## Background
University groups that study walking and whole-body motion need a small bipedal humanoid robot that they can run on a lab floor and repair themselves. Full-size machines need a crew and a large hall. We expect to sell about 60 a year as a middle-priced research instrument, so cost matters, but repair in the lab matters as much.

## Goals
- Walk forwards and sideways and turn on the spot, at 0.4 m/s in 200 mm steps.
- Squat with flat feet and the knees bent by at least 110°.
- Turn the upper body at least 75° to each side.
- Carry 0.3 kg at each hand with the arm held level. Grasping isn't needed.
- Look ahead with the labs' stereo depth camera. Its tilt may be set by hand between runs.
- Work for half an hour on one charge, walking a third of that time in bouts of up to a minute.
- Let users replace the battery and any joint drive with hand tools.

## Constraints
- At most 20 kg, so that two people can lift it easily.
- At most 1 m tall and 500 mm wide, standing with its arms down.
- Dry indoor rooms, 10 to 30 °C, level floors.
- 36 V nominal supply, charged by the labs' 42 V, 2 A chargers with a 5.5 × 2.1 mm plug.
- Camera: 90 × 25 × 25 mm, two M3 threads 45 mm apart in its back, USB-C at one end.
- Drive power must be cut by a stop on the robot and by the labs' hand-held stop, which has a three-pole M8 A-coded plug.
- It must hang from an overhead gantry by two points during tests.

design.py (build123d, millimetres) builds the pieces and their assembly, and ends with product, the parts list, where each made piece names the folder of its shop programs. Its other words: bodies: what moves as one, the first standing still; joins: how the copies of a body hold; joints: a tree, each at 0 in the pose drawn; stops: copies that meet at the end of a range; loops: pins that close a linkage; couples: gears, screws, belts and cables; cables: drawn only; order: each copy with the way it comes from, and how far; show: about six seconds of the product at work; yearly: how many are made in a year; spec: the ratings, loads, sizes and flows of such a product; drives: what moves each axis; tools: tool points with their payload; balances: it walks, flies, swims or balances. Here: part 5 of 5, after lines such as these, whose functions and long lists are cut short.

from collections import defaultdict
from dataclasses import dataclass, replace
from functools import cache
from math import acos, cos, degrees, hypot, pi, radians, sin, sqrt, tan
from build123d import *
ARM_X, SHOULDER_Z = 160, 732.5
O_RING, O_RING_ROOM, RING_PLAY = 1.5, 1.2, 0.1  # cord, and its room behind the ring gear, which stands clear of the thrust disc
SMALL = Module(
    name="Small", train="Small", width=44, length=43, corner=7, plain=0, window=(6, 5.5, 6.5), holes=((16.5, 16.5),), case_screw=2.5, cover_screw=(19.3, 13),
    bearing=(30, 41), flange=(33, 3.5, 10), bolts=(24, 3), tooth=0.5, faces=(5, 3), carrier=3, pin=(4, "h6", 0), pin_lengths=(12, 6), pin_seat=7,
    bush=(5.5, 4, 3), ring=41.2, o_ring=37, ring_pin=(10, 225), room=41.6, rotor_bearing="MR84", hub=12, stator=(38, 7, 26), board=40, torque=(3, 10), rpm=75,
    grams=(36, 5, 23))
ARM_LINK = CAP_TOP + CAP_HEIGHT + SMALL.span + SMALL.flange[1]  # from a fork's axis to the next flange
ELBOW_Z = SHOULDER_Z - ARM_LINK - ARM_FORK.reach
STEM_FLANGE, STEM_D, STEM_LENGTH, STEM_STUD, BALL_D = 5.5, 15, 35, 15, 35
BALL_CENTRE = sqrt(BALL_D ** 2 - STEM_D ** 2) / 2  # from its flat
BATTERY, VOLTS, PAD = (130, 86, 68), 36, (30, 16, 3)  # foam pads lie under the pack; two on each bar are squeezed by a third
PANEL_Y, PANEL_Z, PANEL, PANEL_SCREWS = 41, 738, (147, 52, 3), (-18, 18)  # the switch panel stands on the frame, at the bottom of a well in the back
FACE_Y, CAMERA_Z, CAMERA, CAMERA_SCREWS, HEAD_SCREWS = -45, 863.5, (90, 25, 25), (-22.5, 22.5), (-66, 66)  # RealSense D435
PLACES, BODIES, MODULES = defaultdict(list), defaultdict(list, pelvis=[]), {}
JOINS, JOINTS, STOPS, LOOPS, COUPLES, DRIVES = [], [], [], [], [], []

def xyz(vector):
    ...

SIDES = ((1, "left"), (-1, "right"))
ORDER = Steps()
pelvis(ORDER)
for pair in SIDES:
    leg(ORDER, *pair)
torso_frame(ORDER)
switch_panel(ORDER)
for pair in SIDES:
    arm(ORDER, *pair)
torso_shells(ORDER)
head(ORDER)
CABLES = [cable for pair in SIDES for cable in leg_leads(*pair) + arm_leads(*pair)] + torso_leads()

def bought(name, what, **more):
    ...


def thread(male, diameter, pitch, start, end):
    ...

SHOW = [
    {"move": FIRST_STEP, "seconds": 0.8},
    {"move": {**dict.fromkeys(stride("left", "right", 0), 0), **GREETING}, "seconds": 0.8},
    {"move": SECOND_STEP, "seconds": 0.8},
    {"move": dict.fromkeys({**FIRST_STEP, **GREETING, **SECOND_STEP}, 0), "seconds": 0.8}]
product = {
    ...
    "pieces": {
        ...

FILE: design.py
        **bought("Small O-ring", f"ORING {SMALL.o_ring}x{O_RING}", material="rubber NBR"),
        **bought("Encoder ring magnet", "bonded ring magnet 20 x 14 x 3, 14 poles on its face", material="neodymium", finish="black plastic", grams=2.9),
        **bought("Encoder rod magnet", "diametric ring magnet 5 x 1.5 x 2", material="neodymium", finish="nickel", grams=0.27),
        **bought("Motor socket", "pin receptacles in a carrier, three for 1 mm pins, 15 A peak, and two for 0.5 mm pins", material="PBT",
                 finish="black plastic", grams=0.5),
        **bought("Dowel 3x6", "ISO2338 3x6"),
        **bought("Dowel 3x10", "hardened dowel pin 3 m6 x 10, steel, ISO 8734", material="hardened steel", finish="ground steel", grams=0.55),
        **bought("Dowel 4x8", "ISO2338 4x8"),
        **bought("Spring pin 2.5x10", "slotted spring pin ISO 8752 2.5 x 10, heavy duty, 4.38 kN", material="spring steel", finish="blackened steel", grams=0.24),
        **bought("Spring pin 2.5x12", "slotted spring pin ISO 8752 2.5 x 12, heavy duty, 4.38 kN", material="spring steel", finish="blackened steel", grams=0.29),
        **bought("Module socket", "XT30 (2+2) right-angled board socket, 15 A, 30 A peak", material="PA6", finish="black plastic", grams=1.5),
        **bought("Bearing MR84 outer ring", "shielded miniature ball bearing MR84ZZ, 4 x 8 x 3", material="bearing steel", finish="ground steel", grams=0.36),
        **bought("Bearing MR84 inner ring", "shielded miniature ball bearing MR84ZZ, 4 x 8 x 3", material="bearing steel", finish="ground steel", grams=0.2),
        **bought("Bearing 686 outer ring", "BEARING 686"),
        **bought("Bearing 686 inner ring", "BEARING 686"),
        **bought("Bearing 688 outer ring", "BEARING 688"),
        **bought("Bearing 688 inner ring", "BEARING 688"),
        **bought("Bearing 6800 outer ring", "BEARING 6800"),
        **bought("Bearing 6800 inner ring", "BEARING 6800"),
        **bought("Bearing 6802 outer ring", "BEARING 6802"),
        **bought("Bearing 6802 inner ring", "BEARING 6802"),
        **bought("Battery socket", "XT60 board socket, 30 A, 60 A peak", material="PA6", finish="yellow plastic", grams=3.5),
        **bought("Battery plug", "XT60 plug, 30 A, 60 A peak", material="PA6", finish="yellow plastic", grams=3.5),
        **bought("Battery pad", "self-adhesive EPDM foam tape 16 x 3, cut to 30", material="foam", finish="black foam", grams=0.2),
        **bought("Circlip", "shaft circlip DIN 471 8 x 0.8, groove 7.6 x 0.9", material="spring steel", finish="blackened steel", grams=0.235, flexible=True),
        **bought("Lock nut M3", "ISO10511 M3"),
        **bought("Module plug", "XT30 (2+2) overmoulded plug, 15 A, 30 A peak", material="PA6", finish="black plastic", grams=1.5),
        **bought("Ankle plug", "XT30 (2+2) overmoulded plug, angled, 15 A, 30 A peak", material="PA6", finish="black plastic", grams=1.8),
        **bought("Pack switch plug", "keyed two-pole plug, 2.5 pitch, crimped on its leads, 3 A", material="PA6", finish="white plastic", grams=0.4),
        **bought("Rod bearing ring", "spherical plain bearing GEG5C, 5 x 16 x 9, lined", material="bearing steel", finish="ground steel", grams=4),
        **bought("Rod bearing ball", "spherical plain bearing GEG5C, 5 x 16 x 9, lined", material="bearing steel", finish="ground steel", grams=5),
        **bought("Low head screw M5x16", "low head socket screw DIN 7984 M5x16, 10.9", material="steel", finish="zinc steel", grams=3.7,
                 threads=[thread(True, 5, 0.8, 0, -16)]),
        **bought("Low head screw M5x25", "low head socket screw DIN 7984 M5x25, 10.9", material="steel", finish="zinc steel", grams=5,
                 threads=[thread(True, 5, 0.8, 0, -25)]),
        **bought("Hand ball", "ball knob with brass insert 35 mm, M10, black", material="bakelite", finish="#2e2e2e plastic", grams=34,
                 threads=[thread(False, 10, 1.5, 0, 17)]),
        **bought("Neck pin", "ISO2338 6x16"),
        **bought("Nut M3", "ISO4032 M3"),
        **bought("Standoff", "male-female hexagon standoff M3 x 6 + 6, 5.5 across flats, brass", material="brass", finish="brass", grams=1.41,
                 threads=[thread(True, 3, 0.5, -0.75, -6), thread(False, 3, 0.5, 6, 1.5)]),
        **bought("Battery", "lithium-ion pack 10S2P 18650, 36 V 6 Ah, 60 A peak, with protection board, on/off socket, thermistor and XT60 lead",
                 material="cells in a plastic case", finish="#2050a0 plastic", grams=1100),
        **bought("Computer", "single-board computer RK3588, 5 V 15 W, with heat sink", material="FR4 and aluminium", finish="#204030 plastic", grams=130),
        **bought("Inertial sensor", "inertial sensor, 9 axes, USB, 5 V 0.3 W", material="aluminium", finish="black anodised aluminium", grams=14),
        **bought("Camera", "stereo depth camera RealSense D435, USB, 5 V 3 W", material="aluminium and glass", finish="#262626 plastic", grams=72,
                 threads=[{**thread(False, 3, 0.5, 0, 4), "from": [x, 0, 0], "to": [x, 0, 4]} for x in CAMERA_SCREWS]),
        **bought("USB plug", "angled USB-A plug, moulded on its lead", material="PVC and steel", finish="black plastic", grams=4),
        **bought("Camera plug", "angled USB-C plug, moulded on its lead", material="PVC and steel", finish="black plastic", grams=2),
        **bought("Fan", "axial fan 40 x 40 x 10, 5 V 0.9 W, 11 m3/h", material="PBT", finish="black plastic", grams=17),
        **bought("Stop button", "latching red mushroom stop switch for a 16 mm hole, two break contacts, 60 V 1 A", material="PA6", finish="black plastic",
                 grams=10, threads=[thread(True, 16, 1, 0, -10)]),
        **bought("Stop button head", "latching red mushroom stop switch for a 16 mm hole, two break contacts, 60 V 1 A", material="PA6",
                 finish="red plastic", grams=6),
        **bought("Main switch", "panel push button 16 mm, latching, flush, two poles, 3 A", material="stainless steel 304", finish="stainless steel", grams=13.7,
                 threads=[thread(True, 16, 1, 0, -15)]),
        **bought("Main switch button", "panel push button 16 mm, latching, flush, two poles, 3 A", material="stainless steel 304", finish="stainless steel", grams=2.3),
        **bought("Main switch nut", "panel push button 16 mm, latching, flush, two poles, 3 A", material="nickel brass", finish="nickel", grams=2.4,
                 threads=[thread(False, 16, 1, -PANEL[2], -PANEL[2] - 3)]),
        **bought("Ankle bush", "flanged composite bush 8 x 10 x 7.5, flange 15", material="mild steel strip with sintered bronze and PTFE lining",
                 finish="tin-plated steel", grams=2.33),
        **bought("Set screw M4x6", "ISO4026 M4x6"),
        **bought("Set screw M2x4", "ISO4026 M2x4"),
        **bought("Charge socket", "JACK 5.5x2.1"),
        **bought("Tether socket", "circular panel socket M8 A, 3 sleeves, 60 V, 3 A", material="nickel brass", finish="nickel", grams=6,
                 threads=[thread(True, 8, 1, 0, -9), thread(False, 8, 1, 8, 2)]),
        **bought("Bridging plug", "circular plug M8 A, 3 pins, bridged, 60 V, 3 A", material="nickel brass", finish="nickel", grams=5,
                 threads=[thread(True, 8, 1, 8, 3)]),
        **bought("Panel nut M16", "thin panel nut M16x1, hexagon 19, 2.5 thick, brass", material="brass", finish="nickel", grams=2.4,
                 threads=[thread(False, 16, 1, 0, 2.5)]),
        **bought("Panel nut M8", "thin panel nut M8x1, hexagon 13, 4 thick, brass", material="brass", finish="nickel", grams=3.2,
                 threads=[thread(False, 8, 1, 0, 4)]),
        **bought("Cap screw M2x8", "ISO4762 M2x8", finish="stainless steel"),
        **bought("Cap screw M2.5x6", "ISO4762 M2.5x6", finish="blackened steel"),
        **bought("Cap screw M3x8", "ISO4762 M3x8", finish="stainless steel"),
        **bought("Cap screw M3x10", "ISO4762 M3x10", finish="stainless steel"),
        **bought("Cap screw M3x14", "ISO4762 M3x14", finish="stainless steel"),
        **bought("Cap screw M3x16", "ISO4762 M3x16", finish="stainless steel"),
        **bought("Cap screw M4x12", "ISO4762 M4x12", finish="stainless steel"),
        **bought("Cap screw M4x16", "ISO4762 M4x16", finish="stainless steel"),
        **bought("Countersunk screw M2x6", "ISO10642 M2x6", finish="stainless steel"),
        **bought("Countersunk screw M2x10", "ISO10642 M2x10", finish="stainless steel"),
        **bought("Countersunk screw M2.5x6", "ISO10642 M2.5x6", finish="stainless steel"),
        **bought("Countersunk screw M2.5x8", "ISO10642 M2.5x8", finish="stainless steel"),
        **bought("Countersunk screw M2.5x10", "ISO10642 M2.5x10", finish="stainless steel"),
        **bought("Countersunk screw M2.5x12", "ISO10642 M2.5x12", finish="stainless steel"),
        **bought("Countersunk screw M3x10", "ISO10642 M3x10", finish="stainless steel"),
        **bought("Countersunk screw M3x12", "ISO10642 M3x12", finish="stainless steel"),
        **bought("Countersunk screw M3x14", "ISO10642 M3x14", finish="stainless steel"),
        **bought("Countersunk screw M3x25", "ISO10642 M3x25", finish="stainless steel"),
        **bought("Countersunk screw M4x10", "ISO10642 M4x10", finish="stainless steel"),
        **bought("Countersunk screw M4x12", "ISO10642 M4x12", finish="stainless steel"),
        **bought("Countersunk screw M4x14", "ISO10642 M4x14", finish="stainless steel"),
        **bought("Countersunk screw M4x16", "ISO10642 M4x16", finish="stainless steel"),
        **bought("Countersunk screw M4x25", "ISO10642 M4x25", finish="stainless steel"),
        **bought("Pan screw M2x6", "ISO7045 M2x6"),
        **bought("Pan screw M3x5", "ISO7045 M3x5"),
        **bought("Pan screw M3x6", "ISO7045 M3x6"),
        **bought("Tapping screw 2.2x9.5", "TAPPING 2.2x9.5", finish="blackened steel"),
        **bought("Tapping screw 2.9x13", "TAPPING 2.9x13", finish="blackened steel"),
        **bought("Tapping screw 2.9x16", "TAPPING 2.9x16", finish="blackened steel"),
    },
    "bodies": dict(BODIES),
    "joins": JOINS,
    "joints": JOINTS,
    "stops": STOPS,
    "loops": LOOPS,
    "couples": COUPLES,
    "drives": DRIVES,
    "order": ORDER,
    "balances": True,
    "tools": [
        {"on": f"Hand ball-{k}", "at": xyz((s * ARM_X, 0, ELBOW_Z - ARM_LINK - STEM_LENGTH - BALL_CENTRE)), "payload_kg": 0.3} for k, (s, _) in enumerate(SIDES, 1)],
    "show": SHOW,
    # The battery gives 36 V, 60 A peak, while one pole of the main switch, through a plug, holds its protection board on. That board's own switch is
    # a second cut-off, which needs nothing on the power board. Behind a 30 A fuse on the power board:
    #   drive rail, 36 V. Its MOSFET switch needs the main switch's other pole, the stop loop and the board's controller all on. The loop runs through
    #     the stop button and the tether's socket, which takes a hand-held stop or the bridging plug; a pulled plug stops the drives too. The
    #     controller waits for the precharge, and after a stop for the computer's command. Five chains, each with its own fuse, and each an
    #     XT30 (2+2) lead, 15 A, 30 A peak, of two thin-walled ETFE cores and a 28 AWG pair for CAN FD in a 0.3 sheath:
    #     each leg, fuse 15 A, 16 AWG (1.7 a core, 4 in all): hip pitch, hip roll, thigh yaw, knee (7 A peak each), both cranks (3.2 A each)
    #     each arm, fuse 7 A, 20 AWG (1.2 a core, 3 in all): shoulder pitch, shoulder roll, arm yaw, elbow, wrist (2.4 A peak each)
    #     waist, fuse 15 A, 16 AWG (7 A peak). The controller keeps each chain, and all five together, under the fuse's rating,
    #     and allows twice that for a second
    #   5 V, 5 A, from a step-down converter: computer (3 A) and fan (0.18 A); camera and inertial sensor by the computer's USB
    #   charge socket, 42 V, 2 A, through a diode and the 5 A fuse of the control circuit
    #   computer link, USB to three CAN channels: right limbs, waist, left limbs
    # Each stator's pins plug into its module's board, which drives it and reads its thermistor. The board reads the output's magnet on the
    # axis, and the rotor's 14-pole ring beside it. There are no brakes.
    "cables": CABLES,
    "spec": {"grams": 17000, "volts": VOLTS, "size": [None, None, 890]},
}
